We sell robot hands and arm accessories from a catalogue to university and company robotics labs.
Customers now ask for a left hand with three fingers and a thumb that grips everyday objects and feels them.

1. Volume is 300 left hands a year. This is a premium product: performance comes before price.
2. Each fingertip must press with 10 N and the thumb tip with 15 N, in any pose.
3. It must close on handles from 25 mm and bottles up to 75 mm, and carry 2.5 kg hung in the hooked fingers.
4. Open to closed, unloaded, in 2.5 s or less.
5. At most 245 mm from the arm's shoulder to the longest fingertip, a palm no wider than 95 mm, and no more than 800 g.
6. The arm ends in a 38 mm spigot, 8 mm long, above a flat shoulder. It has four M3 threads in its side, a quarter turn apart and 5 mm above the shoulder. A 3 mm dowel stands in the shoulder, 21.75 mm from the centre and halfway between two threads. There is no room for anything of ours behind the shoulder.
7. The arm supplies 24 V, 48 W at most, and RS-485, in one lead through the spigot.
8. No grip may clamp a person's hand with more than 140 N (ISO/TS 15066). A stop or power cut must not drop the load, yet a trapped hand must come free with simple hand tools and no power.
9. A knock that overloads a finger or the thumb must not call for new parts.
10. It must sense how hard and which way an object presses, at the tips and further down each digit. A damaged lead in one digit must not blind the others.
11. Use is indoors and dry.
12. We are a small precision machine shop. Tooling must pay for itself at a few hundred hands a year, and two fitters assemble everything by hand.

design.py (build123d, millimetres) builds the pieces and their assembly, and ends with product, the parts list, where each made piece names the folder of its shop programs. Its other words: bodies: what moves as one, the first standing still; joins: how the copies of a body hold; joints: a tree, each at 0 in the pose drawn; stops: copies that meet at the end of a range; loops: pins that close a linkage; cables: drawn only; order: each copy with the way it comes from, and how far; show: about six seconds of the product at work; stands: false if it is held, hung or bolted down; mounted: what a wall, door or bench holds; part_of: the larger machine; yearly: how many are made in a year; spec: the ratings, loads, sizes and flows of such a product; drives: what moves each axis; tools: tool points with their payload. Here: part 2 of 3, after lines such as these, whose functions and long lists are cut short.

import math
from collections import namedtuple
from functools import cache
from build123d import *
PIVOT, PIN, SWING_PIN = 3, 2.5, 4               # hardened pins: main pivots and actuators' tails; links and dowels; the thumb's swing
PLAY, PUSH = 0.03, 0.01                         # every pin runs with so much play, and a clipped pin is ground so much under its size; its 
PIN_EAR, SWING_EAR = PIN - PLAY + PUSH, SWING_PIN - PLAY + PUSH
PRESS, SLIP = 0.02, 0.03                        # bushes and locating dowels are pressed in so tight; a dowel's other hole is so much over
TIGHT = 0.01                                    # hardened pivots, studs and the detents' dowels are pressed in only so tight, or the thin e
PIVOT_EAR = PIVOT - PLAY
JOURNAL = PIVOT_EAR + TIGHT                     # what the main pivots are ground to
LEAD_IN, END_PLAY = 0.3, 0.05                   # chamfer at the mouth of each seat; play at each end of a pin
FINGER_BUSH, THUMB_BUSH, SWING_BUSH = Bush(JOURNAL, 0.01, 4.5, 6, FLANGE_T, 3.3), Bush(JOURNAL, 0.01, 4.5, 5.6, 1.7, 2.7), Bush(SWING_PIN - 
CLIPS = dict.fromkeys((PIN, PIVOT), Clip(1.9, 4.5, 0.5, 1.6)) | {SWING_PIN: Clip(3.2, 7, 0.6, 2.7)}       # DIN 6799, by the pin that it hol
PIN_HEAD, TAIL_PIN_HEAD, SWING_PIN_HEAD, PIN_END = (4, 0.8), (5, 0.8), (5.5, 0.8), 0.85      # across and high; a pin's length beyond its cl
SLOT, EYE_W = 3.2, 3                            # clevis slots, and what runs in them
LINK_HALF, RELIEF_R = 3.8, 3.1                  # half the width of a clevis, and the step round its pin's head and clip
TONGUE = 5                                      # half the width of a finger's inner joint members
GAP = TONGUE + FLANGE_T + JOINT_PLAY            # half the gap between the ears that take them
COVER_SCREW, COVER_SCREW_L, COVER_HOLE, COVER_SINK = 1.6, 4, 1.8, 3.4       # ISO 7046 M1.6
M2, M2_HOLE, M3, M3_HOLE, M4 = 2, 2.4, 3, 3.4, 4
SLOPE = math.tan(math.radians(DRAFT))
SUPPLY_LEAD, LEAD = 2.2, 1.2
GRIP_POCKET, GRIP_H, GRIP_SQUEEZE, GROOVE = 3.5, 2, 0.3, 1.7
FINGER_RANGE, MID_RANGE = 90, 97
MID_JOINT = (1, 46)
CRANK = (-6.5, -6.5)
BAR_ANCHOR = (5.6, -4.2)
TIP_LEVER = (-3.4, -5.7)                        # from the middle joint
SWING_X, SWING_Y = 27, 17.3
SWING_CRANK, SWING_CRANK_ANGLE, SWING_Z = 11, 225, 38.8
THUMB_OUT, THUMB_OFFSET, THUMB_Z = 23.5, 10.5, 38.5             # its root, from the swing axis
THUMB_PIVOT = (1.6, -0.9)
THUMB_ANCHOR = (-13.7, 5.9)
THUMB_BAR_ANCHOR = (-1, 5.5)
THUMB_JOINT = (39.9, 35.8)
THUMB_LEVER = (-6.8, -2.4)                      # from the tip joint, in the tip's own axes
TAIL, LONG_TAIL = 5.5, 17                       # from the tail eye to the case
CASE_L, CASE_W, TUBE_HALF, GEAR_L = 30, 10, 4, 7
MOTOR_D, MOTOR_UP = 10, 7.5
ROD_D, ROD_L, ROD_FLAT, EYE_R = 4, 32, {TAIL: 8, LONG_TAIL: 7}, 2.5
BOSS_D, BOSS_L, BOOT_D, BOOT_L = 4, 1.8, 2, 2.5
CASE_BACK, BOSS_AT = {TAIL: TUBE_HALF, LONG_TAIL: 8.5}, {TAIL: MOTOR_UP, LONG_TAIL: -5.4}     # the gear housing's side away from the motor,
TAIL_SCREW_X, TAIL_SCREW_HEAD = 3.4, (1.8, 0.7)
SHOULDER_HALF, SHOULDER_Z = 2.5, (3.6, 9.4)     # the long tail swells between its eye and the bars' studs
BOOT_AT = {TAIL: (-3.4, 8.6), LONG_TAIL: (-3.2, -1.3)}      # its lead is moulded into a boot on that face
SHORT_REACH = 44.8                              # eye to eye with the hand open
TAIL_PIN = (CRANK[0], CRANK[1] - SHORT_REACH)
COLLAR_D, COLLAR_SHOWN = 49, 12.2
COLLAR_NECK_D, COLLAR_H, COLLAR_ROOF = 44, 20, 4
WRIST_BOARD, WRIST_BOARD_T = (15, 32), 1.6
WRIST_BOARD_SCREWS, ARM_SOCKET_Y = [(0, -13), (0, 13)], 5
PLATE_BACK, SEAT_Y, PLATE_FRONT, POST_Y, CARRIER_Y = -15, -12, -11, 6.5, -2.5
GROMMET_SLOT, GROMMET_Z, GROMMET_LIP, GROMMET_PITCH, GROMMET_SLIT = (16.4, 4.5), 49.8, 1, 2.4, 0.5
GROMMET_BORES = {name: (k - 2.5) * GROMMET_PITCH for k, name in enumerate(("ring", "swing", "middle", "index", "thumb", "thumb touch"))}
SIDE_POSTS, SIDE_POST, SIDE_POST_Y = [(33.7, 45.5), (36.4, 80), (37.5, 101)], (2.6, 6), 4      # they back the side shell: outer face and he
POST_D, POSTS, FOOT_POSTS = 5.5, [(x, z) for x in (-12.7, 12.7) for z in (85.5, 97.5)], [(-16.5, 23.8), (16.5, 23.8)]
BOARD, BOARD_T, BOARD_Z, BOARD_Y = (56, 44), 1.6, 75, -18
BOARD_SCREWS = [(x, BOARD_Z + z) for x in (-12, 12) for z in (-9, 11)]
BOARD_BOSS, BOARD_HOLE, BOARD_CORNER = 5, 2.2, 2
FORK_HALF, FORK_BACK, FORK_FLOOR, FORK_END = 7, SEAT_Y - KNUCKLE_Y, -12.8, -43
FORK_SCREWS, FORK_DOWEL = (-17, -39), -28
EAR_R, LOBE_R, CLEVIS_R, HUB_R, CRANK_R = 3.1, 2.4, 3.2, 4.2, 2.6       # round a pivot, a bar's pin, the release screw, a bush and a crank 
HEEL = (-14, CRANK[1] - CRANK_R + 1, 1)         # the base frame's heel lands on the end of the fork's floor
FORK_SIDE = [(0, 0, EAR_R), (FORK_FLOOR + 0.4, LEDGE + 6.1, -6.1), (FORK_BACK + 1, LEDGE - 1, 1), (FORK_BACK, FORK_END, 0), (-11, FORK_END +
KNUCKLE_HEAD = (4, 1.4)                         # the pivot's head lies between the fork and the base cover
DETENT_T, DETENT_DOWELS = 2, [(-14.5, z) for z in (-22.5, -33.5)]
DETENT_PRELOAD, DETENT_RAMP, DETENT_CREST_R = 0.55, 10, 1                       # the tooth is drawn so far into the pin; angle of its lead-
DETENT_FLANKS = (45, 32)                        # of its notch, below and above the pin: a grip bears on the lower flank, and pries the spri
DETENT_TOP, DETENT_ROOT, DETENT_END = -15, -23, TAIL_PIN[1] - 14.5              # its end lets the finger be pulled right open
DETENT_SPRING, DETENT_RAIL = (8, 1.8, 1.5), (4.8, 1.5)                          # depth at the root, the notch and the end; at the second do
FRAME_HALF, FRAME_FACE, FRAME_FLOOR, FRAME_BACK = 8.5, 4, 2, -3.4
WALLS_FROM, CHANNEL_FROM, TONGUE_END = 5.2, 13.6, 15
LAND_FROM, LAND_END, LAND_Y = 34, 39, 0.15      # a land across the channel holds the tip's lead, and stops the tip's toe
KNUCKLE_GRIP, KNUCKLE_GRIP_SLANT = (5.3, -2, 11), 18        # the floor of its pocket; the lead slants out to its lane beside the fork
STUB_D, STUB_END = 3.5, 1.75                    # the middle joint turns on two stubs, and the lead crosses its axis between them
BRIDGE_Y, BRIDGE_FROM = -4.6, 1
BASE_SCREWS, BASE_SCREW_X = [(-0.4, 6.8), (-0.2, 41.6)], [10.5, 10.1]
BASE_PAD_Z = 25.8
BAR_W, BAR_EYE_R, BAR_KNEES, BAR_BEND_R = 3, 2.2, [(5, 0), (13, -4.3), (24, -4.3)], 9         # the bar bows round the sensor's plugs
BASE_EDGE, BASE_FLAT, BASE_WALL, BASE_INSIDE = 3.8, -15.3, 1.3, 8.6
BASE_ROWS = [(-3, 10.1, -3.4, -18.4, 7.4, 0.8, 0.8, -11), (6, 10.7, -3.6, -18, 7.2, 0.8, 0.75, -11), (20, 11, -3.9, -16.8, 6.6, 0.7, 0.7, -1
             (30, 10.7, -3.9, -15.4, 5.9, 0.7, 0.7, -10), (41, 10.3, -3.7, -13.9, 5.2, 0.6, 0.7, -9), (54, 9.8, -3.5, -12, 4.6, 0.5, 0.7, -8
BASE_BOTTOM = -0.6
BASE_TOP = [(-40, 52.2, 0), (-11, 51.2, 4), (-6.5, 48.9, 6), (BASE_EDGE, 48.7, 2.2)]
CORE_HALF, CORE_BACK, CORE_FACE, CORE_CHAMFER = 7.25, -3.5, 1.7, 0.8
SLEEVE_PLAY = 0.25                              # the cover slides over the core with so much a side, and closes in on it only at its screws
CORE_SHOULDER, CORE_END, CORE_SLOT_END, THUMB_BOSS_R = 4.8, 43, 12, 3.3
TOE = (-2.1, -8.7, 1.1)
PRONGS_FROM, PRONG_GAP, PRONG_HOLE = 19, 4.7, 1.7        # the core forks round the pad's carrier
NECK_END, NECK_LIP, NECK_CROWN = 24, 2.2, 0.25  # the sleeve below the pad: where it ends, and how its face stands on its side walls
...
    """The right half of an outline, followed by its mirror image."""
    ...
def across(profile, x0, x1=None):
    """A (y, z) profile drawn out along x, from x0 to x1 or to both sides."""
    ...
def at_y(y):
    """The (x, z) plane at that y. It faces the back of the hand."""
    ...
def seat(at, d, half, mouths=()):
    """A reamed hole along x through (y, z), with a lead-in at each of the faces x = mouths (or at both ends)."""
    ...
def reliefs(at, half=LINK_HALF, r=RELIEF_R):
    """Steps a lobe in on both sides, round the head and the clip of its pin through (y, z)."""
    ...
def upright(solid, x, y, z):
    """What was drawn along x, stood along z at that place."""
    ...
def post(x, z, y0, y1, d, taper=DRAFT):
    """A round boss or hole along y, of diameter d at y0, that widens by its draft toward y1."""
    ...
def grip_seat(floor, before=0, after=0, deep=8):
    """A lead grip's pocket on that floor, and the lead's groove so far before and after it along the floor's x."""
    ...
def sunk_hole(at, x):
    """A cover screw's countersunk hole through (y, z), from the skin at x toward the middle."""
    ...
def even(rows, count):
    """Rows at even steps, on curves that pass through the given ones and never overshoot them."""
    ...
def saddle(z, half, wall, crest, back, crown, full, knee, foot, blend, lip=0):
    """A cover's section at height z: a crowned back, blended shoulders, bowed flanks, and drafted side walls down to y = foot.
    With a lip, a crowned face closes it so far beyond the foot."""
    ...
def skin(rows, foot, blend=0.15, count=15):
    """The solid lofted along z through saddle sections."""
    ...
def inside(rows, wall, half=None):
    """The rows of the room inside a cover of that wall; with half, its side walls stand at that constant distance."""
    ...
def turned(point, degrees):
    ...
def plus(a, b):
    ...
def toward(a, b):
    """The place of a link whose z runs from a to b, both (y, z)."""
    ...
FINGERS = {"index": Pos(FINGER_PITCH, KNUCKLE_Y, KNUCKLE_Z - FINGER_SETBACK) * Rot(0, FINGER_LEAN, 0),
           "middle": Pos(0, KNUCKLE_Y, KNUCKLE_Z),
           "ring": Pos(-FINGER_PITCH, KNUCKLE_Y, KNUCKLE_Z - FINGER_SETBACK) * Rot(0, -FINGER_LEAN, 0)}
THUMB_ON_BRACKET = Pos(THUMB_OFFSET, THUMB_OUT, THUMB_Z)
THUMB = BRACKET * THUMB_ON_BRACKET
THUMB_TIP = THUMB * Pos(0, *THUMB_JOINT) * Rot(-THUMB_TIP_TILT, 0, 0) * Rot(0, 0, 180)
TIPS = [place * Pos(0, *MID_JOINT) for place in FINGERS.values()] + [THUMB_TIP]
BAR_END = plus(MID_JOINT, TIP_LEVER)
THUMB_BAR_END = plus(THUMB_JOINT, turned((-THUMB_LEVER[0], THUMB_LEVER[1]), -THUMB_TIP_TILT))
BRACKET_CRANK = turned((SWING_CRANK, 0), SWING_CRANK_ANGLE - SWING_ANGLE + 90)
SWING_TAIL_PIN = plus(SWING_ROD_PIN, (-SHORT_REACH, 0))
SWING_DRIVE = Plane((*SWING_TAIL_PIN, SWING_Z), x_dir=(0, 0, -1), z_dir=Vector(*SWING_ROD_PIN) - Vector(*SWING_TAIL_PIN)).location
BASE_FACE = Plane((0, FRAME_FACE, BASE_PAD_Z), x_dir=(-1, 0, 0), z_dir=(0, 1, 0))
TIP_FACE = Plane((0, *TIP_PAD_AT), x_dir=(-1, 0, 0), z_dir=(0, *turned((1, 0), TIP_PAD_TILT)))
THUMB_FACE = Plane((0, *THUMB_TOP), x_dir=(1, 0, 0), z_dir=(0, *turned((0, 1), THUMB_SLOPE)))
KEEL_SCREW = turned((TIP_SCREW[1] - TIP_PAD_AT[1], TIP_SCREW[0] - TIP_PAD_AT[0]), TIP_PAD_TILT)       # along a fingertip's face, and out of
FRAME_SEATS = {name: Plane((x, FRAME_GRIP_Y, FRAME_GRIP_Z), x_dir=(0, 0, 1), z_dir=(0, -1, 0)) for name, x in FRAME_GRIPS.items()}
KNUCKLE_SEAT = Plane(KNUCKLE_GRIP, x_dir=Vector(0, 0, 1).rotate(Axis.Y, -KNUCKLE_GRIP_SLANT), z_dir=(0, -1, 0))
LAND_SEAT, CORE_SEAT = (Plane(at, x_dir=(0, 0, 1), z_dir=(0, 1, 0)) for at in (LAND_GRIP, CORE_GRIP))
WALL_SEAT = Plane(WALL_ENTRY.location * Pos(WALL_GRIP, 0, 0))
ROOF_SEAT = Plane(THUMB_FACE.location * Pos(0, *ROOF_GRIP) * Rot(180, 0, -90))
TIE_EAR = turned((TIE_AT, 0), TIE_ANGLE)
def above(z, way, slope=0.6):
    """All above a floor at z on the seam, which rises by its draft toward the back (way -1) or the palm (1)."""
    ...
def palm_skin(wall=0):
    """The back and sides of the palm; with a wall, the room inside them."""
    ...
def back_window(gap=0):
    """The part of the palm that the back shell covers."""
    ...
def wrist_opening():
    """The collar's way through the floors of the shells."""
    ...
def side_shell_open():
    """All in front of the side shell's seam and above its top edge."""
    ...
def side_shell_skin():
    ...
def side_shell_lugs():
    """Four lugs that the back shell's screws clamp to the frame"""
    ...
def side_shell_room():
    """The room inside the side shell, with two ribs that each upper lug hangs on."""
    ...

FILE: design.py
@cache
def side_shell_ribs():
    """Three ribs a side bear on the frame's posts. Their ends lap behind the back shell and, above the thumb's notch, behind the palm cover"""
    within, cover_room = palm_skin(SHELL_WALL + SIDE_PLAY), palm_cover_inside(SIDE_PLAY)
    ribs = []
    for x, z in SIDE_POSTS:
        back = Edge.make_spline([Vector(*p) for p in BACK_EDGE]).intersect(Axis((0, z), (1, 0))).vertex().X
        front = SEAM_Y + SIDE_TAB if z > THUMB_NOTCH[2] else SIDE_POST_Y
        outline = lambda y, lean: at_y(y) * Pos(x + SIDE_PLAY + 5, z) * Wire.make_rect(10 - lean * SLOPE, SIDE_RIB - lean * SLOPE)
        blank = Solid.make_loft([outline(back - SIDE_TAB, SIDE_TAB), outline(back, 0), outline(front, 1.2 * (front - back))], ruled=True)
        rib = (blank & palm_skin(SHELL_WALL / 2)) - back_window() - side_shell_open() + (blank & within & back_window())
        ribs.append(rib + (blank & cover_room & side_shell_open()) if front > SEAM_Y else rib)
    return [*ribs, *(rib.mirror(Plane.YZ) for rib in ribs)]


def make_side_shell():
    with BuildPart() as shell:
        add(side_shell_skin())
        add([side_shell_open(), wrist_opening(), (side_shell_room() + back_window()) - side_shell_lugs()], mode=Mode.SUBTRACT)
        add(side_shell_ribs())
    return shell.part


def palm_cover_open():
    """All behind the palm cover's seam and above its top edge."""
    (y0, z0), (y1, z1) = FRONT_TOP
    return across(traced((SEAM_Y, -30), (SEAM_Y, z0), (y1, z1), (y1, 170), (-40, 170), (-40, -30)), 90)


def thumb_notch():
    x, low, high = THUMB_NOTCH
    outline = lambda y, grow: (at_y(y) * rounded((x - grow, low - grow, 3), (60, low - grow, 0), (60, high + grow, 0), (x - grow, high + grow, 3))).outer_wire()
    return Solid.make_loft([outline(SEAM_Y, 0), outline(SEAM_Y + 30, 30 * SLOPE)])


@cache
def palm_cover_skin():
    with BuildPart() as cover:
        add(skin(FRONT_ROWS, SEAM_Y - 1, 0.2, 21))
        add(above(COLLAR_SHOWN, 1), mode=Mode.INTERSECT)
        with BuildSketch(at_y(PALM_PAD_Y + PLINTH_LIP)), Locations((0, PALM_PAD_Z)):
            RectangleRounded(PALM_PAD[0] + 2 * PLINTH_RIM, PALM_PAD[1] + 2 * PLINTH_RIM, 5 + PLINTH_RIM)
        extrude(amount=PLINTH_H, taper=-PLINTH_DRAFT)
        with BuildSketch(at_y(PALM_PAD_Y)), Locations((0, PALM_PAD_Z)):
            RectangleRounded(PALM_PAD[0] + 0.4, PALM_PAD[1] + 0.4, 5.2)
        extrude(amount=-3, taper=-3, mode=Mode.SUBTRACT)
    return cover.part


def palm_cover_holes():
    floor = POST_Y + FRONT_BOSS_FLOOR
    pegs = [post(x, PALM_PAD_Z + z, PALM_PAD_Y - PEG_NECK - 0.5, PALM_PAD_Y + 1, PEG_D) for x, z in PALM_PEGS]
    return [thumb_notch(), *pegs, *(post(x, z, floor, 30, FRONT_BOSS_BORE).fuse(post(x, z, POST_Y, floor + 0.5, M2_HOLE)) for x, z in POSTS + FOOT_POSTS)]


def palm_cover_inside(play=0):
    return skin(inside(FRONT_ROWS, SHELL_WALL - 0.2 + play), SEAM_Y - 2, 0.2, 21)


@cache
def palm_cover_room():
    with BuildPart() as room:
        add(palm_cover_inside())
        add(above(COLLAR_SHOWN + SHELL_FLOOR, 1), mode=Mode.INTERSECT)
        with BuildSketch(at_y(PALM_PAD_Y - PEG_NECK + 0.05)), Locations((0, PALM_PAD_Z)):
            RectangleRounded(*PALM_PAD, 5)
        extrude(amount=PLINTH_H, taper=-PLINTH_DRAFT)
        add([post(x, z, POST_Y, 30, FRONT_BOSS) for x, z in POSTS + FOOT_POSTS], mode=Mode.SUBTRACT)
        with Locations((0, 0, COLLAR_SHOWN - 2)):
            Cylinder(COLLAR_NECK_D / 2 + 0.2, 5, align=(Align.CENTER, Align.CENTER, Align.MIN))
        # a notch in the wrist's face lets a screwdriver reach the release screw
        x, r = SWING_TAIL_PIN[0], RELEASE_WAY / 2
        extrude(Plane.XY.offset(COLLAR_SHOWN - 2) * belt((*SWING_TAIL_PIN, r), (x - r - 0.2, SEAM_Y - 2, 0), (x + r + 0.2, SEAM_Y - 2, 0)), 5)
    return room.part


def make_palm_cover():
    """The palm's face."""
    with BuildPart() as cover:
        add(palm_cover_skin())
        add([palm_cover_open(), palm_cover_room(), *palm_cover_holes()], mode=Mode.SUBTRACT)
    return cover.part


def make_palm_pad():
    """Silicone grip pad, buttoned into the palm cover"""
    with BuildPart() as pad:
        with BuildSketch():
            RectangleRounded(*PALM_PAD, 5)
        extrude(amount=PALM_PAD_H)
        fillet(pad.edges().group_by(Axis.Z)[-1], 1.5)
        with Locations(PALM_PEGS):
            Cylinder(PEG_D / 2, PEG_NECK, align=(Align.CENTER, Align.CENTER, Align.MAX))
            with Locations((0, 0, -PEG_NECK)):
                Cone(PEG_D / 2 - PEG_BARB, PEG_D / 2 + PEG_BARB, PEG_NECK, align=(Align.CENTER, Align.CENTER, Align.MAX))
    return pad.part


# ================================================================ fingers
def sensor_seat(face, deep, window=SENSOR_WINDOW):
    """The pocket that locates a sensor board, and the window for its plugs."""
    with BuildPart() as pocket:
        with BuildSketch(face):
            RectangleRounded(SENSOR[0] + 0.2, SENSOR[1] + 0.2, SENSOR_CORNER + 0.1)
        extrude(amount=-SENSOR_SUNK)
        with BuildSketch(face), Locations((0, sum(window) / 2)):
            RectangleRounded(WINDOW_W, window[1] - window[0], 1.6)
        extrude(amount=-deep)
    return pocket.part


def make_knuckle_fork():
    """A finger's root housing: ears for the knuckle, a ledge for its stop, and a channel that guides the actuator"""
    with BuildPart() as fork:
        extrude(Plane.YZ * belt(*FORK_SIDE), FORK_HALF, both=True)
        with Locations((0, FORK_FLOOR, 0)):
            Box(2 * GAP, FAR, FAR, align=(Align.CENTER, Align.MIN, Align.CENTER), mode=Mode.SUBTRACT)
        add([seat((0, 0), PIVOT_EAR, FORK_HALF), seat(BAR_ANCHOR, PIN_EAR, FORK_HALF), *(seat(at, PIN - TIGHT, FORK_HALF) for at in DETENT_DOWELS)], mode=Mode.SUBTRACT)
        add([post(0, z, FORK_BACK, FORK_FLOOR, M2, 0) for z in FORK_SCREWS], mode=Mode.SUBTRACT)
        add(post(0, FORK_DOWEL, FORK_BACK, FORK_FLOOR, PIN + SLIP, 0), mode=Mode.SUBTRACT)
    return fork.part


def detent_outline(stock=0):
    """A detent in the flat, as (y, z) from the knuckle; stock: what is left on its slot to be milled off."""
    (y, z), r, back = TAIL_PIN, (PIVOT - PLAY) / 2, FORK_BACK + 0.1
    rail, guide, centre = y - r + stock, y + r + 0.1 - stock, y - DETENT_PRELOAD - stock
    lower, upper, ramp = (math.radians(angle) for angle in (*DETENT_FLANKS, DETENT_RAMP))
    teeth = []
    for side, flank in ((-1, lower), (1, upper)):
        long = END_PLAY + DETENT_CREST_R * math.tan((flank + ramp) / 2)
        crest, half = centre + r * math.cos(flank) - long * math.sin(flank), r * math.sin(flank) + long * math.cos(flank)
        teeth.append([(crest, z + side * half, DETENT_CREST_R), (guide, z + side * (half + (guide - crest) / math.tan(ramp)), 5)])
    deep, lean = r / math.cos((upper + lower) / 2), (upper - lower) / 2
    slot = [(guide, DETENT_END, 0.6), *teeth[0][::-1], (centre + deep * math.cos(lean), z + deep * math.sin(lean), 0.9), *teeth[1],
            (guide + 1.5, DETENT_ROOT - stock, 2.1 - stock), (rail, DETENT_ROOT - stock, 2.1 - stock), (rail, DETENT_END, 0.6)]
    second = DETENT_DOWELS[1][1]
    spring = [(y + r + 1.6 + DETENT_SPRING[0], DETENT_TOP, 7), (y + r + DETENT_SPRING[1], z, 20), (y + r + DETENT_SPRING[2], DETENT_END, 0.6)]
    return rounded(*spring, *slot, (y - r - DETENT_RAIL[1], DETENT_END, 0.6), (y - r - DETENT_RAIL[0], second - 6, 4), (back, second - 2, 2), (back, DETENT_TOP, 5))


def make_detent():
    """Cut from hardened strip, and drawn free, with its tooth in the tail pin. The pin bends its spring out, to 1200 MPa as it passes the tooth. The walls of the fork's seat keep it on its dowels"""
    with BuildPart() as detent:
        extrude(detent_outline(), DETENT_T, dir=(0, 0, 1))
        with Locations(DETENT_DOWELS):
            Hole((PIN + PRESS) / 2)
    return detent.part


def make_base_frame():
    """The base segment's frame: a tongue with the crank and the heel at the knuckle, a channel, a land, and ears for the middle joint"""
    lobe, back = turned(BAR_ANCHOR, FINGER_RANGE), KNUCKLE_GRIP[1] - GRIP_H
    with BuildPart() as frame:
        tongue = belt((0, 0, HUB_R), (lobe[0] + 0.4, lobe[1] + 0.45, -2.1), (FRAME_FACE - 1.5, 9, 1.5), (FRAME_FACE, TONGUE_END, 0), (FRAME_BACK, TONGUE_END, 0), (-5.2, 6.5, 2.6), HEEL, (*CRANK, CRANK_R))
        extrude(Plane.YZ * tongue, TONGUE, both=True)
        walls = belt((FRAME_FACE - 1, 10.2, 1), (FRAME_FACE, LAND_END, 0), (*MID_JOINT, EAR_R), (FRAME_BACK + 4, 40, 4), (back + 1, 9.8, 1), (back - 0.1, 6.7, -2.1), (BASE_SCREWS[0][0], WALLS_FROM + 1.5, 1.5))
        extrude(Plane.YZ * walls, FRAME_HALF, both=True)
        for y, start, end in ((FRAME_FLOOR, CHANNEL_FROM, LAND_FROM), (LAND_Y, CHANNEL_FROM, 60), (FRAME_FACE + 1, LAND_END, 60)):
            with BuildSketch(at_y(y)), Locations((0, (start + end) / 2)):
                RectangleRounded(2 * GAP, end - start, 1.6)
            extrude(amount=20, mode=Mode.SUBTRACT)
        add([grip_seat(KNUCKLE_SEAT, 8, 5), grip_seat(LAND_SEAT, 4, 4)], mode=Mode.SUBTRACT)
        with BuildSketch(at_y(BRIDGE_Y)):
            Rectangle(SLOT, 2 * BASE_PAD_Z)
        extrude(amount=-20, mode=Mode.SUBTRACT)
        with BuildSketch(at_y(BRIDGE_Y)), Locations((0, BRIDGE_FROM - 10)):
            SlotOverall(20, SLOT, rotation=90)
        extrude(amount=20, mode=Mode.SUBTRACT)
        add(sensor_seat(BASE_FACE, FRAME_FACE - FRAME_FLOOR), mode=Mode.SUBTRACT)
        add([reliefs(CRANK), seat((0, 0), FINGER_BUSH.d, TONGUE), seat(CRANK, PIN_EAR, LINK_HALF), seat(MID_JOINT, STUB_D, FRAME_HALF)], mode=Mode.SUBTRACT)
        add([Solid.make_cylinder(COVER_SCREW / 2, 2 * FRAME_HALF, Plane((-FRAME_HALF, *at), z_dir=(1, 0, 0))) for at in BASE_SCREWS], mode=Mode.SUBTRACT)
    return frame.part


def end_core(tongue, half, holes):
    """An end segment's core: a slotted tongue, a chamfered neck that holds the lead, and two prongs that the pad's carrier lies on."""
    with BuildPart() as core:
        with Locations((0, CORE_BACK, CORE_SHOULDER)):
            Box(2 * CORE_HALF, CORE_FACE - CORE_BACK, CORE_END - CORE_SHOULDER, align=(Align.CENTER, Align.MIN, Align.MIN))
        chamfer(core.edges().filter_by(Axis.Z).group_by(Axis.Y)[-1], CORE_CHAMFER)
        split(bisect_by=TIP_FACE.offset(-PAD_CARRIER_T), keep=Keep.BOTTOM)
        extrude(Plane.YZ * belt(*tongue), half, both=True)
        with BuildSketch(at_y(0)):
            with Locations((0, CORE_SLOT_END - 15)):
                SlotOverall(30, SLOT, rotation=90)
            with Locations((0, PRONGS_FROM + 15)):
                RectangleRounded(2 * PRONG_GAP, 30, 3.1)
        extrude(amount=20, both=True, mode=Mode.SUBTRACT)
        add([*holes, grip_seat(CORE_SEAT, 5, 5), Solid.make_cylinder(PRONG_HOLE / 2, 2 * CORE_HALF, Plane((-CORE_HALF, *TIP_SCREW), z_dir=(1, 0, 0)))], mode=Mode.SUBTRACT)
    return core.part


def make_finger_core():
    tongue = [(0, 0, HUB_R), (CORE_FACE + 2.1, CORE_SHOULDER + 0.4, -2.1), (CORE_FACE, 14, 0), (CORE_BACK, 14, 0), (*TIP_LEVER, LOBE_R), TOE, (TOE[0] + TOE[2] + 2.1, LAND_END - MID_JOINT[1], -2.1)]
    return end_core(tongue, TONGUE, [reliefs(TIP_LEVER), reliefs(TOE[:2], r=2 * TOE[2]), seat((0, 0), FINGER_BUSH.d, TONGUE), seat(TIP_LEVER, PIN_EAR, LINK_HALF)])


def make_thumb_core():
    tongue = [(0, 0, THUMB_BOSS_R), (CORE_FACE + 2.1, CORE_SHOULDER - 0.6, -2.1), (CORE_FACE, 14, 0), (CORE_BACK, 14, 0), *THUMB_LUG]
    return end_core(tongue, THUMB_TONGUE, [seat((0, 0), PIVOT_EAR, THUMB_TONGUE), seat(THUMB_LEVER, PIN_EAR, THUMB_TONGUE)])

def make_pad_carrier():
    """Backs a fingertip's pad and sensor board out to the nose. With the two side screws out it lifts off, and frees the plug and the cover"""
    along, out = KEEL_SCREW
    with BuildPart() as carrier:
        extrude(rounded(*both_sides(PAD_CARRIER_SIDE)), PAD_CARRIER_T, dir=(0, 0, -1))
        with BuildSketch(), Locations((0, along)):
            Rectangle(2 * (PRONG_GAP - END_PLAY), KEEL_L)
            Rectangle(2 * KEEL_GAP, KEEL_L, mode=Mode.SUBTRACT)
        extrude(amount=-KEEL_DEEP)
        add([sensor_seat(Plane.XY, PAD_CARRIER_T, PAD_CARRIER_WINDOW), Solid.make_cylinder(COVER_SCREW / 2, 2 * PRONG_GAP, Plane((-PRONG_GAP, along, out), z_dir=(1, 0, 0)))], mode=Mode.SUBTRACT)
    return carrier.part


def bar_outline(length, knees, width, eye):
    """A coupling bar in the flat: eyes at u = 0 and u = length, and a shank that runs through the knees."""
    with BuildSketch() as bar:
        with BuildLine() as shank:
            if knees:
                FilletPolyline((0, 0), *knees, (length, 0), radius=BAR_BEND_R)
            else:
                Line((0, 0), (length, 0))
        SlotArc(shank.wire(), width)
        with Locations((0, 0), (length, 0)):
            Circle(eye)
        fillet([v for v in bar.vertices() if 0.5 < v.X < eye or 0.5 < length - v.X < eye], 2)
    return bar.sketch


def coupling_bar(length, knees, width, thickness, eye, hole):
    with BuildPart() as bar:
        extrude(bar_outline(length, knees, width, eye), thickness)
        with Locations((0, 0), (length, 0)):
            Hole(hole / 2)
    return bar.part


FINGER_BAR_L, THUMB_BAR_L = math.dist(BAR_ANCHOR, BAR_END), math.dist(THUMB_BAR_ANCHOR, THUMB_BAR_END)


def make_finger_bar():
    """Couples the middle joint to the knuckle, at 1 to 1.17"""
    return coupling_bar(FINGER_BAR_L, BAR_KNEES, BAR_W, EYE_W, BAR_EYE_R, PIN)


def make_thumb_bar():
    """One of the pair that couples the thumb's tip to its base, at 0.92 to 1.03"""
    return coupling_bar(THUMB_BAR_L, [], THUMB_BAR_W, THUMB_BAR_T, LOBE_R, PIN)


def flat_back(y, half=12):
    """What the crowned flat on the back of a base cover takes off."""
    crown = Face(Wire([Edge.make_three_point_arc((-half, y + 0.9), (0, y), (half, y + 0.9)), *Wire.make_polygon([(half, y + 0.9), (half, -30), (-half, -30), (-half, y + 0.9)], close=False).edges()]))
    return Solid.extrude(Pos(0, 0, -10) * crown, (0, 0, 70))


@cache
def base_cover_skin():
    return skin(BASE_ROWS, BASE_EDGE + 1) - flat_back(BASE_FLAT)


@cache
def base_cover_room():
    rows = [(z + math.copysign(0.5, z), half, wall - (z < BASE_PAD_Z), *rest) for z, half, wall, *rest in inside(BASE_ROWS, BASE_WALL, BASE_INSIDE - 0.05)]
    return skin(rows, BASE_EDGE + 2) - flat_back(BASE_FLAT + BASE_WALL)


def base_cover_kept():
    """The base cover from the side."""
    return across(rounded(*BASE_TOP, (BASE_EDGE, BASE_BOTTOM, 2.2), (BASE_TOP[0][0], BASE_BOTTOM - 44 * SLOPE, 0)), 50)


def make_base_cover():
    with BuildPart() as cover:
        add(base_cover_skin())
        add(base_cover_kept(), mode=Mode.INTERSECT)
        add(base_cover_room(), mode=Mode.SUBTRACT)
        add([sunk_hole(at, side * x) for at, x in zip(BASE_SCREWS, BASE_SCREW_X) for side in (-1, 1)], mode=Mode.SUBTRACT)
    return cover.part


@cache
def tip_cover_skin():
    return Solid.make_loft([saddle(*row, 0.2, NECK_LIP) for row in even(TIP_ROWS, 25)])


def below_pad():
    """All below the sleeve's upper end, which is drafted toward the pad's side."""
    y, z = TIP_SEAM[0]
    return across(traced((y - 30, z + 90 * SLOPE), (y + 30, z - 90 * SLOPE), (y + 30, -30), (y - 30, -30)), 60)


@cache
def tip_cover_room():
    """Open toward the pad, and closed below it by the sleeve's face."""
    def face_wall(z):
        grow = SLEEVE_PLAY + (NECK_END - z) * SLOPE * 0.6
        x, y = CORE_HALF - CORE_CHAMFER + grow / 2, CORE_FACE + grow
        return (Pos(0, 0, z) * traced(*both_sides([(x, y), (x + 4, y - 4), (x + 4, 9)]))).outer_wire()
    end = across(traced((-20, TIP_ROOM_END - 1), (10, TIP_ROOM_END + 0.5), (10, 60), (-20, 60)), 20)
    return skin(TIP_ROOM_ROWS, 8, 0.2, 21) - end - (Solid.make_loft([face_wall(0), face_wall(NECK_END + 2)]) & below_pad())


def beyond_seam():
    """The side of a fingertip that its pad takes."""
    return across(traced(TIP_SEAM, (TIP_SEAM[-1][0], 100), (50, 100), (50, NECK_END - 2.4)), 50)


def above_bottom(bottom):
    """All above an end cover's lower edge."""
    return across(rounded(*bottom, *NECK_BEVEL, (50, NECK_BEVEL[-1][1], 0), (50, 90, 0), (-50, 90, 0), (-50, bottom[0][1] + 1, 0)), 40)


def tip_cover(bottom):
    with BuildPart() as cover:
        add(tip_cover_skin())
        add(above_bottom(bottom), mode=Mode.INTERSECT)
        add([beyond_seam(), tip_cover_room()], mode=Mode.SUBTRACT)
        add([sunk_hole(TIP_SCREW, side * TIP_SCREW_X) for side in (-1, 1)], mode=Mode.SUBTRACT)
    return cover.part


def make_finger_tip_cover():
    return tip_cover(TIP_BOTTOM)


def make_thumb_tip_cover():
    return tip_cover(THUMB_TIP_BOTTOM)


def capacitor_side(x, y):
    """The way along its board in which a chip's capacitor lies."""
    return 1 if x + y < 0 else -1


def taxel_room():
    """The hollows of a touch pad: a close room for each Hall chip, and over it a neck and a pocket for the magnet. All are filled with neutral-curing (alkoxy) RTV silicone as the pad is bonded on."""
    with BuildPart() as room:
        for (*size, top), shift in ((CHIP_ROOM, 0), (LEG_ROOM, (LEG_ROOM[1] - CHIP_ROOM[1]) / 2)):
            with BuildSketch(Plane.XY.offset(top)), Locations([(x, y + capacitor_side(x, y) * shift) for x, y in TAXELS]):
                RectangleRounded(*size, 0.5)
            extrude(amount=SENSOR_T - SENSOR_SUNK - top)
        with BuildSketch(), Locations(TAXELS):
            Circle(MAGNET_D / 2 - MAGNET_LIP)
        extrude(amount=MAGNET_UP)
        with BuildSketch(Plane.XY.offset(MAGNET_UP)), Locations(TAXELS):
            Circle(MAGNET_D / 2)
        extrude(amount=MAGNET_H)
    return room.part


def pad_spigot():
    """Locates a pad in its sensor's seat, and is bonded all over the board."""
    with BuildPart() as spigot:
        with BuildSketch():
            RectangleRounded(*SENSOR, SENSOR_CORNER)
        extrude(amount=SENSOR_T - SENSOR_SUNK)
    return spigot.part


def on_tip_face(solid):
    """What was drawn on an end segment, in the axes of the face under its pad."""
    return TIP_FACE.location.inverse() * solid


@cache
def tip_pad_skin():
    y, z = TIP_SEAM[0]
    nose = across(traced((y + 0.8, z - 0.1), (TIP_PAD_ROWS[0][3] + 0.4, TIP_PAD_NOSE), (12, z - 2), (y + 0.8, z - 2)), 20)
    return on_tip_face(skin(TIP_PAD_ROWS, -3, 0.25, 21) - nose)


def tip_pad_foot():
    """Reaches down between the cover's walls to the carrier, and is bonded all over it."""
    return Solid.extrude(rounded(*both_sides(PAD_CARRIER_SIDE)), (0, 0, PAD_H)) - on_tip_face(beyond_seam())


def make_tip_pad():
    with BuildPart() as pad:
        add(tip_pad_skin())
        add(on_tip_face(beyond_seam()), mode=Mode.INTERSECT)
        add([tip_pad_foot(), pad_spigot()])
        add(taxel_room(), mode=Mode.SUBTRACT)
    return pad.part


def base_pad_body():
    with BuildPart() as pad:
        with BuildSketch(Plane.XZ):
            with Locations((0, PAD_H / 2)):
                outline = Rectangle(PAD[0], PAD_H)
            fillet(outline.vertices().group_by(Axis.Y)[-1], PAD_R)
        extrude(amount=PAD[1] / 2, both=True)
        add(across(traced((-PAD[1] / 2, 0), (PAD[1] / 2, 0), (PAD[1] / 2 - 1.6, PAD_H + 1), (1.6 - PAD[1] / 2, PAD_H + 1)), 20), mode=Mode.INTERSECT)
    return pad.part


def make_base_pad():
    with BuildPart() as pad:
        add([base_pad_body(), pad_spigot()])
        add(taxel_room(), mode=Mode.SUBTRACT)
    return pad.part


# ================================================================ thumb
def make_thumb_bracket():
    """Turns on the swing pin; carries the thumb's base pivot, its actuator's tail and its coupling bars."""
    low, high = BRACKET_Z
    step = THUMB_OUT + BLOCK_END
    edge, end = (BLOCK_HALF, step, 0), (THUMB_TONGUE, 2 * THUMB_OUT, 0)
    flank = [edge, eased(edge, (THUMB_TONGUE, step + BLOCK_FACET, 4.1), end), end]
    with BuildPart() as bracket:
        plan = belt((*TIE_EAR, TIE_EAR_R), (*turned((SWING_HUB_R + 4.1, 0), TIE_ANGLE + 47), -4.1), (*BRACKET_CRANK, CRANK_R), (SWING_HUB_R + 4.1, BRACKET_BACK - 4.1, -4.1), (THUMB_OFFSET + BLOCK_HALF - BLOCK_CORNER, BRACKET_BACK + BLOCK_CORNER, BLOCK_CORNER),
                    *((THUMB_OFFSET + x, y, r) for x, y, r in both_sides(flank)), (TIE_EAR[0], TIE_EAR[1] + 6.8, -4.1))
        extrude(plan, FAR, dir=(0, 0, 1))
        arm = [plus(c, (THUMB_OUT, THUMB_Z)) + c[2:] for c in BRACKET_ARM]
        add(across(belt(*arm, (BRACKET_BACK + 1.1, high + 1.6, -1.6), (-20, high, 0), (-20, low, 0)), 30), mode=Mode.INTERSECT)
        with Locations((THUMB_OFFSET, BRACKET_BACK, THUMB_Z + BRACKET_SLOT_Z)):
            Box(SLOT, FAR, FAR, align=(Align.CENTER, Align.CENTER, Align.MIN), mode=Mode.SUBTRACT)
        with Locations((THUMB_OFFSET - THUMB_TONGUE, 0, high)):
            Box(FAR, FAR, FAR, align=(Align.MAX, Align.CENTER, Align.MIN), mode=Mode.SUBTRACT)
        with Locations((*TIE_EAR, high)):
            Hole(TIE_HOLE / 2)
        with Locations((0, BRACKET_SLOT_Y, SWING_Z)):
            Box(FAR, FAR, SLOT, align=(Align.CENTER, Align.MAX, Align.CENTER), mode=Mode.SUBTRACT)
        add(upright(seat((0, 0), SWING_BUSH.d, (high - low) / 2), 0, 0, SWING_Z), mode=Mode.SUBTRACT)
        add([upright(cut, *BRACKET_CRANK, SWING_Z) for cut in (reliefs((0, 0)), seat((0, 0), PIN_EAR, LINK_HALF))], mode=Mode.SUBTRACT)
        add(THUMB_ON_BRACKET * reliefs(THUMB_ANCHOR, THUMB_TONGUE, ANCHOR_RELIEF), mode=Mode.SUBTRACT)
        add([THUMB_ON_BRACKET * seat(at, d, THUMB_TONGUE) for at, d in ((THUMB_PIVOT, PIVOT_EAR), (THUMB_ANCHOR, PIN_EAR), (THUMB_BAR_ANCHOR, STUD_HOLE))], mode=Mode.SUBTRACT)
    return bracket.part


def make_thumb_frame():
    """The thumb's base segment: a channel round its actuator, with the pad on its roof and a window at its root."""
    nose = plus(THUMB_TOP, turned((THUMB_NOSE, 0), THUMB_SLOPE))
    heel = plus(THUMB_TOP, turned((-THUMB_NOSE, 0), THUMB_SLOPE))
    with BuildPart() as frame:
        side = belt((*THUMB_PIVOT, THUMB_HEEL_R), (*THUMB_JOINT, HUB_R), (34, 43.4, -4.1), eased((32, 39.6), (*nose, 4), heel), eased(nose, (*heel, 3.5), THUMB_ROOT[0]), (THUMB_ROOT[0][0] + 3.2, 1.5, 3))
        extrude(Plane.YZ * side, THUMB_HALF, both=True)
        chamfer(frame.faces().filter_by(Axis.X).edges(), THUMB_CHAMFER)
        with BuildSketch(THUMB_FACE.offset(-THUMB_ROOF)), Locations((0, THUMB_CHANNEL_FROM + 50)):
            RectangleRounded(2 * THUMB_GAP, 100, 4.1)
        extrude(amount=-FAR, mode=Mode.SUBTRACT)
        with BuildSketch(THUMB_FACE), Locations((0, THUMB_NOSE + 21.5)):
            RectangleRounded(2 * THUMB_GAP, 40, 4.1)
        extrude(amount=10, both=True, mode=Mode.SUBTRACT)
        with BuildSketch(Plane.XY.offset(THUMB_ROOT_ROOM)), Locations((0, THUMB_ROOT_WALL + 15)):
            RectangleRounded(2 * THUMB_GAP, 30, 4.1)
        extrude(amount=-FAR, mode=Mode.SUBTRACT)
        extrude(at_y(THUMB_ROOT_WALL + 4.1) * rounded(*both_sides([(THUMB_GAP, -20, 0), *THUMB_WINDOW])), 20, dir=(0, -1, 0), mode=Mode.SUBTRACT)
        add(sensor_seat(THUMB_FACE, THUMB_ROOF), mode=Mode.SUBTRACT)
        with BuildSketch(Plane.YZ.offset(-THUMB_HALF)):
            with BuildLine() as groove:
                FilletPolyline(*WALL_GROOVE, radius=WALL_BEND_R)
            SlotArc(groove.wire(), GROOVE)
        extrude(amount=GRIP_H, dir=(1, 0, 0), mode=Mode.SUBTRACT)
        add([across(belt(*((*at, SLOT / 2) for at in WALL_SLOT)), -THUMB_HALF, WALL_SLOT_END), grip_seat(WALL_SEAT), grip_seat(ROOF_SEAT, ROOF_GRIP[0] - THUMB_CHANNEL_FROM - 2, 9, 2)], mode=Mode.SUBTRACT)
        add([seat(at, THUMB_BUSH.d, THUMB_HALF) for at in (THUMB_PIVOT, THUMB_JOINT)], mode=Mode.SUBTRACT)
        add([Solid.make_cylinder(COVER_SCREW / 2, 2 * THUMB_HALF, Plane((-THUMB_HALF, *at), z_dir=(1, 0, 0))) for at in THUMB_SCREWS], mode=Mode.SUBTRACT)
    return frame.part


@cache
def thumb_skin(wall=0):
    """One side of the thumb, flat where the frame lies and rounding in toward the belly; with a wall, the room inside."""
    rows, wires = even(THUMB_ROWS, 15), []
    for (y, low, rise), before, after in zip(rows, [rows[0]] + rows, rows[1:] + [rows[-1]]):
        steep = math.hypot(1, (after[1] - before[1]) / (after[0] - before[0]))
        side, inner, bottom, top = THUMB_SKIN - wall, -1 - bool(wall), low + wall * steep * 0.9, 60 + wall
        flat = low + rise + wall * 0.2
        lean = 0.04 * steep * side
        belly = Edge.make_bezier((inner, y, bottom - 0.05), (0.8 * side, y, bottom + lean * 0.6), (side, y, bottom + 0.3 * (flat - bottom)), (side, y, flat))
        wires.append(Wire([belly, *Wire.make_polygon([(side, y, flat), (side, y, top), (inner, y, top), (inner, y, bottom - 0.05)], close=False).edges()]))
    return Solid.make_loft(wires)


@cache
def thumb_cover_outside():
    """A thumb cover's skin and the band on its belly, within its chamfered outline."""
    band = thumb_skin(-BAND_H) & Solid.make_box(BAND_HALF + 1, FAR, FAR, Plane((-1, BAND_END - FAR, -FAR / 2)))
    with BuildPart() as outside:
        add(across(rounded(*THUMB_COVER_EDGE, (THUMB_COVER_EDGE[-1][0], THUMB_COVER_EDGE[0][1] - 0.4, 0)), BELLY_SEAM, THUMB_SKIN + 0.05))
        chamfer(outside.faces().sort_by(Axis.X)[-1].edges(), THUMB_CHAMFER)
        add(thumb_skin() + band, mode=Mode.INTERSECT)
    return outside.part


def bracket_way():
    """The notch in the thumb's belly that the bracket swings through."""
    outline = lambda x, end: (Plane.YZ.offset(x) * traced((-40, -30), (end, -30), (end, 2), (-40, 2))).outer_wire()
    return Solid.make_loft([outline(-1, BELLY_FROM), outline(THUMB_GAP, BELLY_FROM - (THUMB_GAP + 1) * SLOPE)])


def make_thumb_cover():
    with BuildPart() as cover:
        add(thumb_cover_outside())
        add([thumb_skin(THUMB_COVER_WALL), bracket_way()], mode=Mode.SUBTRACT)
        add([sunk_hole(at, THUMB_SKIN) for at in THUMB_SCREWS], mode=Mode.SUBTRACT)
    return cover.part


def make_inner_thumb_cover():
    with BuildPart() as cover:
        add(make_thumb_cover())
        mirror(about=Plane.YZ, mode=Mode.REPLACE)
    return cover.part


# ================================================================ small pieces and boards
def turned_part(*profile):
    with BuildPart() as part:
        with BuildSketch(Plane.XZ):
            Polygon(*profile, align=None)
        revolve(axis=Axis.Z)
    return part.part


def pin_profile(d, half, head):
    """A clipped pin for a clevis of that half width, as (r, z) from the head's face to the tip. The head bears on z = 0."""
    r, rim, high, groove, grip = (d - PLAY) / 2, head[0] / 2, head[1], CLIPS[d].groove / 2, 2 * (half + END_PLAY)
    beyond, end = grip + CLIPS[d].t + END_PLAY, grip + CLIPS[d].t + PIN_END
    return [(0, -high), (rim - LEAD_IN, -high), (rim, LEAD_IN - high), (rim, 0), (r, 0), (r, grip), (groove, grip), (groove, beyond), (r, beyond), (r, end - LEAD_IN), (r - LEAD_IN, end), (0, end)]


CLIPPED_PINS = {"Link pin": (PIN, LINK_HALF, PIN_HEAD), "Fork pin": (PIN, FORK_HALF, PIN_HEAD), "Tail pin": (PIVOT, FORK_HALF + DETENT_T, TAIL_PIN_HEAD),
                "Anchor pin": (PIN, THUMB_TONGUE, ANCHOR_HEAD), "Swing pivot": (SWING_PIN, CARRIER_HALF, SWING_PIN_HEAD)}


def make_link_pin():
    """Holds a rod's eye, or a finger bar's upper end"""
    return turned_part(*pin_profile(*CLIPPED_PINS["Link pin"]))


def make_fork_pin():
    """Holds a finger bar in its fork, or both thumb bars on their lug"""
    return turned_part(*pin_profile(*CLIPPED_PINS["Fork pin"]))


def make_tail_pin():
    """Carries a finger's actuator in its two detents"""
    return turned_part(*pin_profile(*CLIPPED_PINS["Tail pin"]))


def make_anchor_pin():
    with BuildPart() as pin:
        add(turned_part(*pin_profile(*CLIPPED_PINS["Anchor pin"])))
        Cylinder(ANCHOR_RING[0] / 2, ANCHOR_RING[1], align=(Align.CENTER, Align.CENTER, Align.MAX))
    return pin.part


def make_swing_pivot():
    """The thumb's upright axle"""
    return turned_part(*pin_profile(*CLIPPED_PINS["Swing pivot"]))


def finger_pivot_profile():
    """(r, z) from the head's face to the tip. The head bears on z = 0."""
    r, rim, high, end = JOURNAL / 2, KNUCKLE_HEAD[0] / 2, KNUCKLE_HEAD[1], 2 * FORK_HALF
    return [(0, -high), (rim - LEAD_IN, -high), (rim, LEAD_IN - high), (rim, 0), (r, 0), (r, end - LEAD_IN), (r - LEAD_IN, end), (0, end)]


def make_finger_pivot():
    """The knuckle's axle. Its tip is flush with the fork, and leaves the lead's lane free"""
    return turned_part(*finger_pivot_profile())


def pivot_stub_profile():
    """(r, z) from its outer face to the tip. Its rim seats in the ear's lead-in, flush at z = 0."""
    r, shank, shoulder, end = JOURNAL / 2, (STUB_D + TIGHT) / 2, FRAME_HALF - GAP - END_PLAY, FRAME_HALF - STUB_END
    return [(0, 0), (STUB_D / 2 + LEAD_IN, 0), (shank, LEAD_IN), (shank, shoulder - shank + r), (r, shoulder), (r, end - LEAD_IN), (r - LEAD_IN, end), (0, end)]


def make_pivot_stub():
    """Half of a middle joint's axle"""
    return turned_part(*pivot_stub_profile())


def thumb_pivot_profile():
    """(r, z) from end to end."""
    r, end = JOURNAL / 2, THUMB_HALF - 0.1
    return [(0, -end), (r - LEAD_IN, -end), (r, LEAD_IN - end), (r, end - LEAD_IN), (r - LEAD_IN, end), (0, end)]


def make_thumb_pivot():
    """Reaches from cover to cover"""
    return turned_part(*thumb_pivot_profile())


def release_screw_profile():
    """(r, z) from the head's face to the tip: neck, M4 thread and ground pin. The head bears on z = 0."""
    (head, high), (neck, wide), r = RELEASE_HEAD, RELEASE_NECK, (PIVOT - PLAY) / 2
    thread, end = CARRIER_HALF - SLOT / 2 - 0.25, CARRIER_HALF + LINK_HALF
    return [(0, -high), (head / 2 - LEAD_IN, -high), (head / 2, LEAD_IN - high), (head / 2, 0), (neck / 2, 0), (neck / 2, wide), (M4 / 2, wide), (M4 / 2, thread - M4 / 2 + r), (r, thread),
            (r, end - LEAD_IN), (r - LEAD_IN, end), (0, end)]


def make_release_screw():
    """The swing actuator's tail pin. Eight turns from the wrist's face draw it out of the eye under any load, and the thumb swings free"""
    with BuildPart() as screw:
        add(turned_part(*release_screw_profile()))
        with Locations((0, 0, -RELEASE_HEAD[1])):
            Box(FAR, *RELEASE_SLOT, align=(Align.CENTER, Align.CENTER, Align.MIN), mode=Mode.SUBTRACT)
    return screw.part


def bar_stud_profile():
    """(r, z) from the journal's face to the tip. The journal's shoulder seats on z = 0; the shank is pressed in."""
    r, journal, long = (STUD_HOLE + TIGHT) / 2, (PIN - PLAY) / 2, THUMB_BAR_T + 2 * END_PLAY
    return [(0, -long), (journal - LEAD_IN / 2, -long), (journal, LEAD_IN / 2 - long), (journal, 0), (r, 0), (r, STUD_GRIP - LEAD_IN), (r - LEAD_IN / 2, STUD_GRIP), (0, STUD_GRIP)]


def make_bar_stud():
    """A thumb bar's pivot on the bracket. The frame's wall keeps the bar on it"""
    return turned_part(*bar_stud_profile())


def bush_profile(size):
    """(r, z) from the flange's face round to its bore. The flange seats on z = 0."""
    bore, r, rim, face = (size.journal + PLAY + size.closes) / 2, (size.d + PRESS) / 2, size.flange / 2, -size.flange_t
    return [(bore + LEAD_IN, face), (rim, face), (rim, 0), (r, 0), (r, size.length - LEAD_IN), (r - LEAD_IN / 2, size.length), (bore, size.length), (bore, face + LEAD_IN)]


def make_finger_bush():
    """Two to a knuckle or middle joint. Their flanges take the side load"""
    return turned_part(*bush_profile(FINGER_BUSH))


def make_thumb_bush():
    """Pressed in from inside. Its thick flange keeps the thumb bar's lane free, and passes the side load straight to the frame's wall"""
    return turned_part(*bush_profile(THUMB_BUSH))


def make_swing_bush():
    """The pair takes the thumb's whole tilting moment"""
    return turned_part(*bush_profile(SWING_BUSH))


def make_lead_grip():
    """Straddles a lead. Its pocket squeezes it shut, and a drop of neutral-curing (alkoxy) RTV silicone keeps it in"""
    with BuildPart() as grip:
        Cylinder((GRIP_POCKET + GRIP_SQUEEZE) / 2, GRIP_H, align=(Align.CENTER, Align.CENTER, Align.MIN))
        chamfer(grip.edges().sort_by(Axis.Z)[0], LEAD_IN)
        with BuildSketch(Plane.YZ):
            SlotOverall(2 * LEAD, LEAD, rotation=90)
        extrude(amount=GRIP_POCKET, both=True, mode=Mode.SUBTRACT)
    return grip.part


def make_grommet():
    """Holds the six leads that pass the frame's plate, which lies from z = 0 up. They are laid in through slits, and its slot squeezes these shut"""
    plate, (long, wide) = PLATE_FRONT - PLATE_BACK, GROMMET_SLOT
    with BuildPart() as grommet:
        for z, high, over in ((-GROMMET_LIP, GROMMET_LIP, 2 * GROMMET_LIP), (0, plate, GRIP_SQUEEZE), (plate, GROMMET_LIP, 1.4 * GROMMET_LIP)):
            with BuildSketch(Plane.XY.offset(z)):
                SlotOverall(long + over, wide + over)
            extrude(amount=high)
        with BuildSketch(), Locations([(x, 0) for x in GROMMET_BORES.values()]):
            Circle(LEAD / 2)
            Rectangle(GROMMET_SLIT, wide, align=(Align.CENTER, Align.MIN))
        extrude(amount=2 * plate, both=True, mode=Mode.SUBTRACT)
    return grommet.part


def bare_board(size, thickness, corner, holes=()):
    with BuildPart() as board:
        with BuildSketch():
            RectangleRounded(*size, corner)
            if holes:
                with Locations(list(holes)):
                    Circle(BOARD_HOLE / 2, mode=Mode.SUBTRACT)
        extrude(amount=thickness)
    return board.part


def make_controller_board():
    """12 V converter, microcontroller, a second one that limits the clamp force, two RS-485 ports, and a socket for each actuator and digit"""
    return bare_board(BOARD, BOARD_T, BOARD_CORNER, [(x, z - BOARD_Z) for x, z in BOARD_SCREWS])


def make_wrist_board():
    """The arm's socket, with a fuse and a diode that clamps surges and a reversed supply"""
    return bare_board(WRIST_BOARD, WRIST_BOARD_T, BOARD_CORNER, WRIST_BOARD_SCREWS)


def make_sensor_board():
    """Four three-axis Hall chips"""
    return bare_board(SENSOR, SENSOR_T, SENSOR_CORNER)


# ================================================================ bought parts
def actuator_case(tail, eye):
    """Gear housing, motor and screw tube side by side. The tail eye is at the origin, and the rod leaves along z."""
    back, front = CASE_BACK[tail], MOTOR_UP + MOTOR_D / 2
    with BuildPart() as case:
        with BuildSketch(Plane.XY.offset(tail)), Locations((0, (front - back) / 2)):
            RectangleRounded(CASE_W, front + back, 1.8)
        extrude(amount=GEAR_L)
        with BuildSketch(Plane.XY.offset(tail + GEAR_L)):
            RectangleRounded(CASE_W - 1, 2 * TUBE_HALF - 0.4, 1.5)
            with Locations((0, MOTOR_UP)):
                Circle(MOTOR_D / 2 - 0.1)
        extrude(amount=CASE_L - GEAR_L)
        extrude(Plane.YZ * belt((0, 0, EYE_R), (EYE_R, tail, 0), (-EYE_R, tail, 0)), EYE_W / 2, both=True)
        with BuildSketch(Plane.XY.offset(tail)), Locations((0, BOSS_AT[tail])):
            Circle(BOSS_D / 2)
            Circle(BOSS_D / 4, mode=Mode.SUBTRACT)
        extrude(amount=-BOSS_L)
        with Locations([(x, BOSS_AT[tail] - math.copysign(2.2, BOSS_AT[tail]), tail) for x in (-TAIL_SCREW_X, TAIL_SCREW_X)]):
            Cylinder(TAIL_SCREW_HEAD[0] / 2, TAIL_SCREW_HEAD[1], align=(Align.CENTER, Align.CENTER, Align.MAX))
        with Locations((*BOOT_AT[tail], tail)):
            Cone(LEAD / 2 + 0.15, BOOT_D / 2, BOOT_L, align=(Align.CENTER, Align.CENTER, Align.MAX))
        with Locations((0, 0, tail + CASE_L)):
            Hole((ROD_D + 0.06) / 2, CASE_L - GEAR_L / 2)
        Cylinder(eye / 2, EYE_W, rotation=(0, 90, 0), mode=Mode.SUBTRACT)
    return case.part


def make_actuator_case():
    return actuator_case(TAIL, PIVOT)

def make_thumb_actuator_case():
    step, (start, end) = SHOULDER_HALF - EYE_W / 2, SHOULDER_Z
    with BuildPart() as case:
        add(actuator_case(LONG_TAIL, PIN))
        with BuildSketch(Plane.XZ):
            Polygon(*both_sides([(EYE_W / 2, start), (SHOULDER_HALF, start + step), (SHOULDER_HALF, end - step), (EYE_W / 2, end)]), align=None)
        extrude(amount=EYE_R, both=True)
    return case.part


def actuator_rod(eye, flat):
    """The push rod, with its eye at the origin."""
    with BuildPart() as rod:
        with Locations((0, 0, -flat)):
            Cylinder(ROD_D / 2, ROD_L - flat, align=(Align.CENTER, Align.CENTER, Align.MAX))
        extrude(Plane.YZ * belt((0, 0, EYE_R), (-1.3, -flat, 0), (1.3, -flat, 0)), EYE_W / 2, both=True)
        Cylinder(eye / 2, EYE_W, rotation=(0, 90, 0), mode=Mode.SUBTRACT)
    return rod.part


def make_actuator_rod():
    return actuator_rod(PIN, ROD_FLAT[TAIL])


def make_thumb_actuator_rod():
    return actuator_rod(JOURNAL + PLAY, ROD_FLAT[LONG_TAIL])


def make_cable_tie():
    """Drawn tight through the bracket's ear and round both leads, with its head underneath."""
    (wide, thick), (low, high) = TIE_BAND, BRACKET_Z
    inner = math.sqrt(TIE_HOLE ** 2 - wide ** 2) / 2
    loop = [(inner, low, 0), (TIE_EAR_R, low, 0), *((TIE_EAR_R + LEAD / 2, z, LEAD / 2) for z in sorted(TIED_Z.values())), (TIE_EAR_R, high, 0), (inner, high, 0)]
    with BuildPart() as tie:
        extrude(Plane.XZ * (belt(*((x, z, r + thick) for x, z, r in loop)) - belt(*loop)), wide / 2, both=True)
        with Locations((inner - thick, 0, low)):
            Box(TIE_HEAD[0], TIE_HEAD[0], TIE_HEAD[1], align=(Align.MIN, Align.CENTER, Align.MAX))
    return tie.part


def make_dowel(d, length):
    """ISO 2338 or ISO 8734, from z = 0 to its length."""
    r, c = d / 2, d / 10
    return turned_part((0, 0), (r - c, 0), (r, c), (r, length - c), (r - c, length), (0, length))


def make_cap_screw(d, length):
    """ISO 4762."""
    head, key = {2: (3.8, 1.5), 3: (5.5, 2.5)}[d]
    with BuildPart() as screw:
        add(turned_part((0, -length), (0.38 * d, -length), (d / 2, 0.12 * d - length), (d / 2, 0), (head / 2, 0), (head / 2, 0.9 * d), (head / 2 - 0.08 * d, d), (0, d)))
        with BuildSketch(Plane.XY.offset(d)):
            RegularPolygon(key / 2, 6, major_radius=False)
        extrude(amount=-0.55 * d, mode=Mode.SUBTRACT)
    return screw.part


def cross_headed(profile, span):
    """A screw of that (r, z) profile with a cross recess."""
    top = profile[-1][1]
    with BuildPart() as screw:
        add(turned_part(*profile))
        wing = across(traced((-span / 2, top), (-span / 6, top - 0.45 * span), (span / 6, top - 0.45 * span), (span / 2, top)), span / 9)
        add([wing, Rot(0, 0, 90) * wing], mode=Mode.SUBTRACT)
    return screw.part


def make_cover_screw(length):
    """ISO 7046 M1.6."""
    r = COVER_SCREW / 2
    return cross_headed([(0, -length), (r - 0.2, -length), (r, 0.2 - length), (r, -0.85), (1.5, -0.15), (1.5, 0), (0, 0)], 1.7)


def make_board_screw():
    """ISO 7045 M2 x 5."""
    return cross_headed([(0, -5), (0.75, -5), (1, -4.76), (1, 0), (2, 0), (2, 0.7), (1.2, 1.6), (0, 1.6)], 2.1)


def make_tapping_screw(length):
    """2.2 mm pan head, for plastics."""
    return cross_headed([(0, -length), (0.2, -length), (1.1, 1.76 - length), (1.1, 0), (2.1, 0), (2.1, 1.06), (1.4, 1.83), (0, 1.83)], 2.1)


def make_clip(size):
    """DIN 6799. It is open toward its x."""
    with BuildPart() as clip:
        with BuildSketch():
            Circle(size.d / 2)
            Circle(size.groove / 2, mode=Mode.SUBTRACT)
            Rectangle(size.d, size.gap, align=(Align.MIN, Align.CENTER), mode=Mode.SUBTRACT)
        extrude(amount=size.t)
    return clip.part


def make_magnet():
    with BuildPart() as magnet:
        Cylinder(MAGNET_D / 2, MAGNET_H, align=(Align.CENTER, Align.CENTER, Align.MIN))
        chamfer(magnet.edges().filter_by(GeomType.CIRCLE), 0.15)
    return magnet.part


# ================================================================ assembly
def sideways(at, x, way=1):
    """The place of a round part at (y, z), starting from x, whose own z points along x (way 1) or against it."""
    return Pos(x, *at) * Rot(0, 90 * way, 0)


def facing(x, y, z, way):
    """The place of a round part whose own z points toward the palm (way 1) or the back."""
    return Pos(x, y, z) * Rot(-90 * way, 0, 0)


def bar_place(a, b, x):
    """A flat bar between the pins a and b, its underside at x. It bows toward the back."""
    return Plane((x, *a), x_dir=(0, b[0] - a[0], b[1] - a[1]), z_dir=(-1, 0, 0)).location


def pin_place(piece, at, turn):
    """The place of a clipped pin through (y, z), its head toward x. Its clip goes on from below, or from so many degrees toward the back."""
    return sideways(at, CLIPPED_PINS[piece][1], -1) * Rot(0, 0, turn)


def clip_place(piece, place):
    """The place of a pin's clip, in its groove."""
    return place * Pos(0, 0, 2 * CLIPPED_PINS[piece][1] + 2.5 * END_PLAY)


SIDES = (1, -1)
fingers = list(FINGERS.values())
touch_faces = [place * BASE_FACE.location for place in fingers] + [THUMB * THUMB_FACE.location] + [place * TIP_FACE.location for place in TIPS]
finger_drives = [place * Pos(0, *TAIL_PIN) for place in fingers]
thumb_drive = THUMB * toward(THUMB_ANCHOR, THUMB_JOINT)
swing_axis = Plane((SWING_X, SWING_Y, SWING_Z), x_dir=(0, 0, 1), z_dir=(0, 1, 0)).location
bushes = {"Finger bush": [place * sideways(at, side * TONGUE, -side) for place in fingers for at in ((0, 0), MID_JOINT) for side in SIDES],
          "Thumb bush": [THUMB * sideways(at, side * THUMB_GAP, side) for at in (THUMB_PIVOT, THUMB_JOINT) for side in SIDES],
          "Swing bush": [swing_axis * sideways((0, 0), side * (BRACKET_Z[1] - SWING_Z), -side) for side in SIDES]}
pins = {"Link pin": [*(place * pin_place("Link pin", at, turn) for place in fingers for at, turn in ((CRANK, 20), (BAR_END, 15))), SWING_DRIVE * Rot(0, 0, 180) * pin_place("Link pin", (0, SHORT_REACH), -45)],
        "Tail pin": [place * pin_place("Tail pin", TAIL_PIN, 0) for place in fingers],
        "Fork pin": [*(place * pin_place("Fork pin", BAR_ANCHOR, -90) for place in fingers), THUMB * pin_place("Fork pin", THUMB_BAR_END, -90)],
        "Anchor pin": [THUMB * pin_place("Anchor pin", THUMB_ANCHOR, 180)]}
clips = {f"{piece}-{k}": clip_place(piece, place) for piece, places in pins.items() for k, place in enumerate(places, 1)}
swing_pivot = swing_axis * pin_place("Swing pivot", (0, 0), 180)
grips = [*(place * floor.location for place in fingers for floor in (KNUCKLE_SEAT, LAND_SEAT, Plane(Pos(0, *MID_JOINT) * CORE_SEAT.location))),
         THUMB * WALL_SEAT.location, THUMB * ROOF_SEAT.location, THUMB_TIP * CORE_SEAT.location, *(floor.location for floor in FRAME_SEATS.values())]
cover_screws = [*(place * sideways(at, side * (x - 0.05), side) for place in fingers for at, x in zip(BASE_SCREWS, BASE_SCREW_X) for side in SIDES),
                *(THUMB * sideways(at, side * (THUMB_SKIN - 0.05), side) for at in THUMB_SCREWS for side in SIDES)]
tip_screws = [place * sideways(TIP_SCREW, side * (TIP_SCREW_X - 0.05), side) for place in TIPS for side in SIDES]
CONTROLLER = Pos(0, BOARD_Y, BOARD_Z) * Rot(90, 0, 0)
WRIST = Pos(0, 0, COLLAR_H - COLLAR_ROOF) * Rot(0, 180, 0)

if __name__ == "__main__":
    knuckle_fork, base_frame, finger_core, finger_bar = make_knuckle_fork(), make_base_frame(), make_finger_core(), make_finger_bar()
    base_cover, finger_tip_cover, base_pad, tip_pad = make_base_cover(), make_finger_tip_cover(), make_base_pad(), make_tip_pad()
    sensor_board, magnet, case, rod = make_sensor_board(), make_magnet(), make_actuator_case(), make_actuator_rod()
    pad_carrier, thumb_bar, bar_stud, lead_grip, clip = make_pad_carrier(), make_thumb_bar(), make_bar_stud(), make_lead_grip(), make_clip(CLIPS[PIN])
    finger_bush, thumb_bush, swing_bush, fork_pin, link_pin = make_finger_bush(), make_thumb_bush(), make_swing_bush(), make_fork_pin(), make_link_pin()
    finger_pivot, pivot_stub, thumb_pivot, tail_pin, detent = make_finger_pivot(), make_pivot_stub(), make_thumb_pivot(), make_tail_pin(), make_detent()
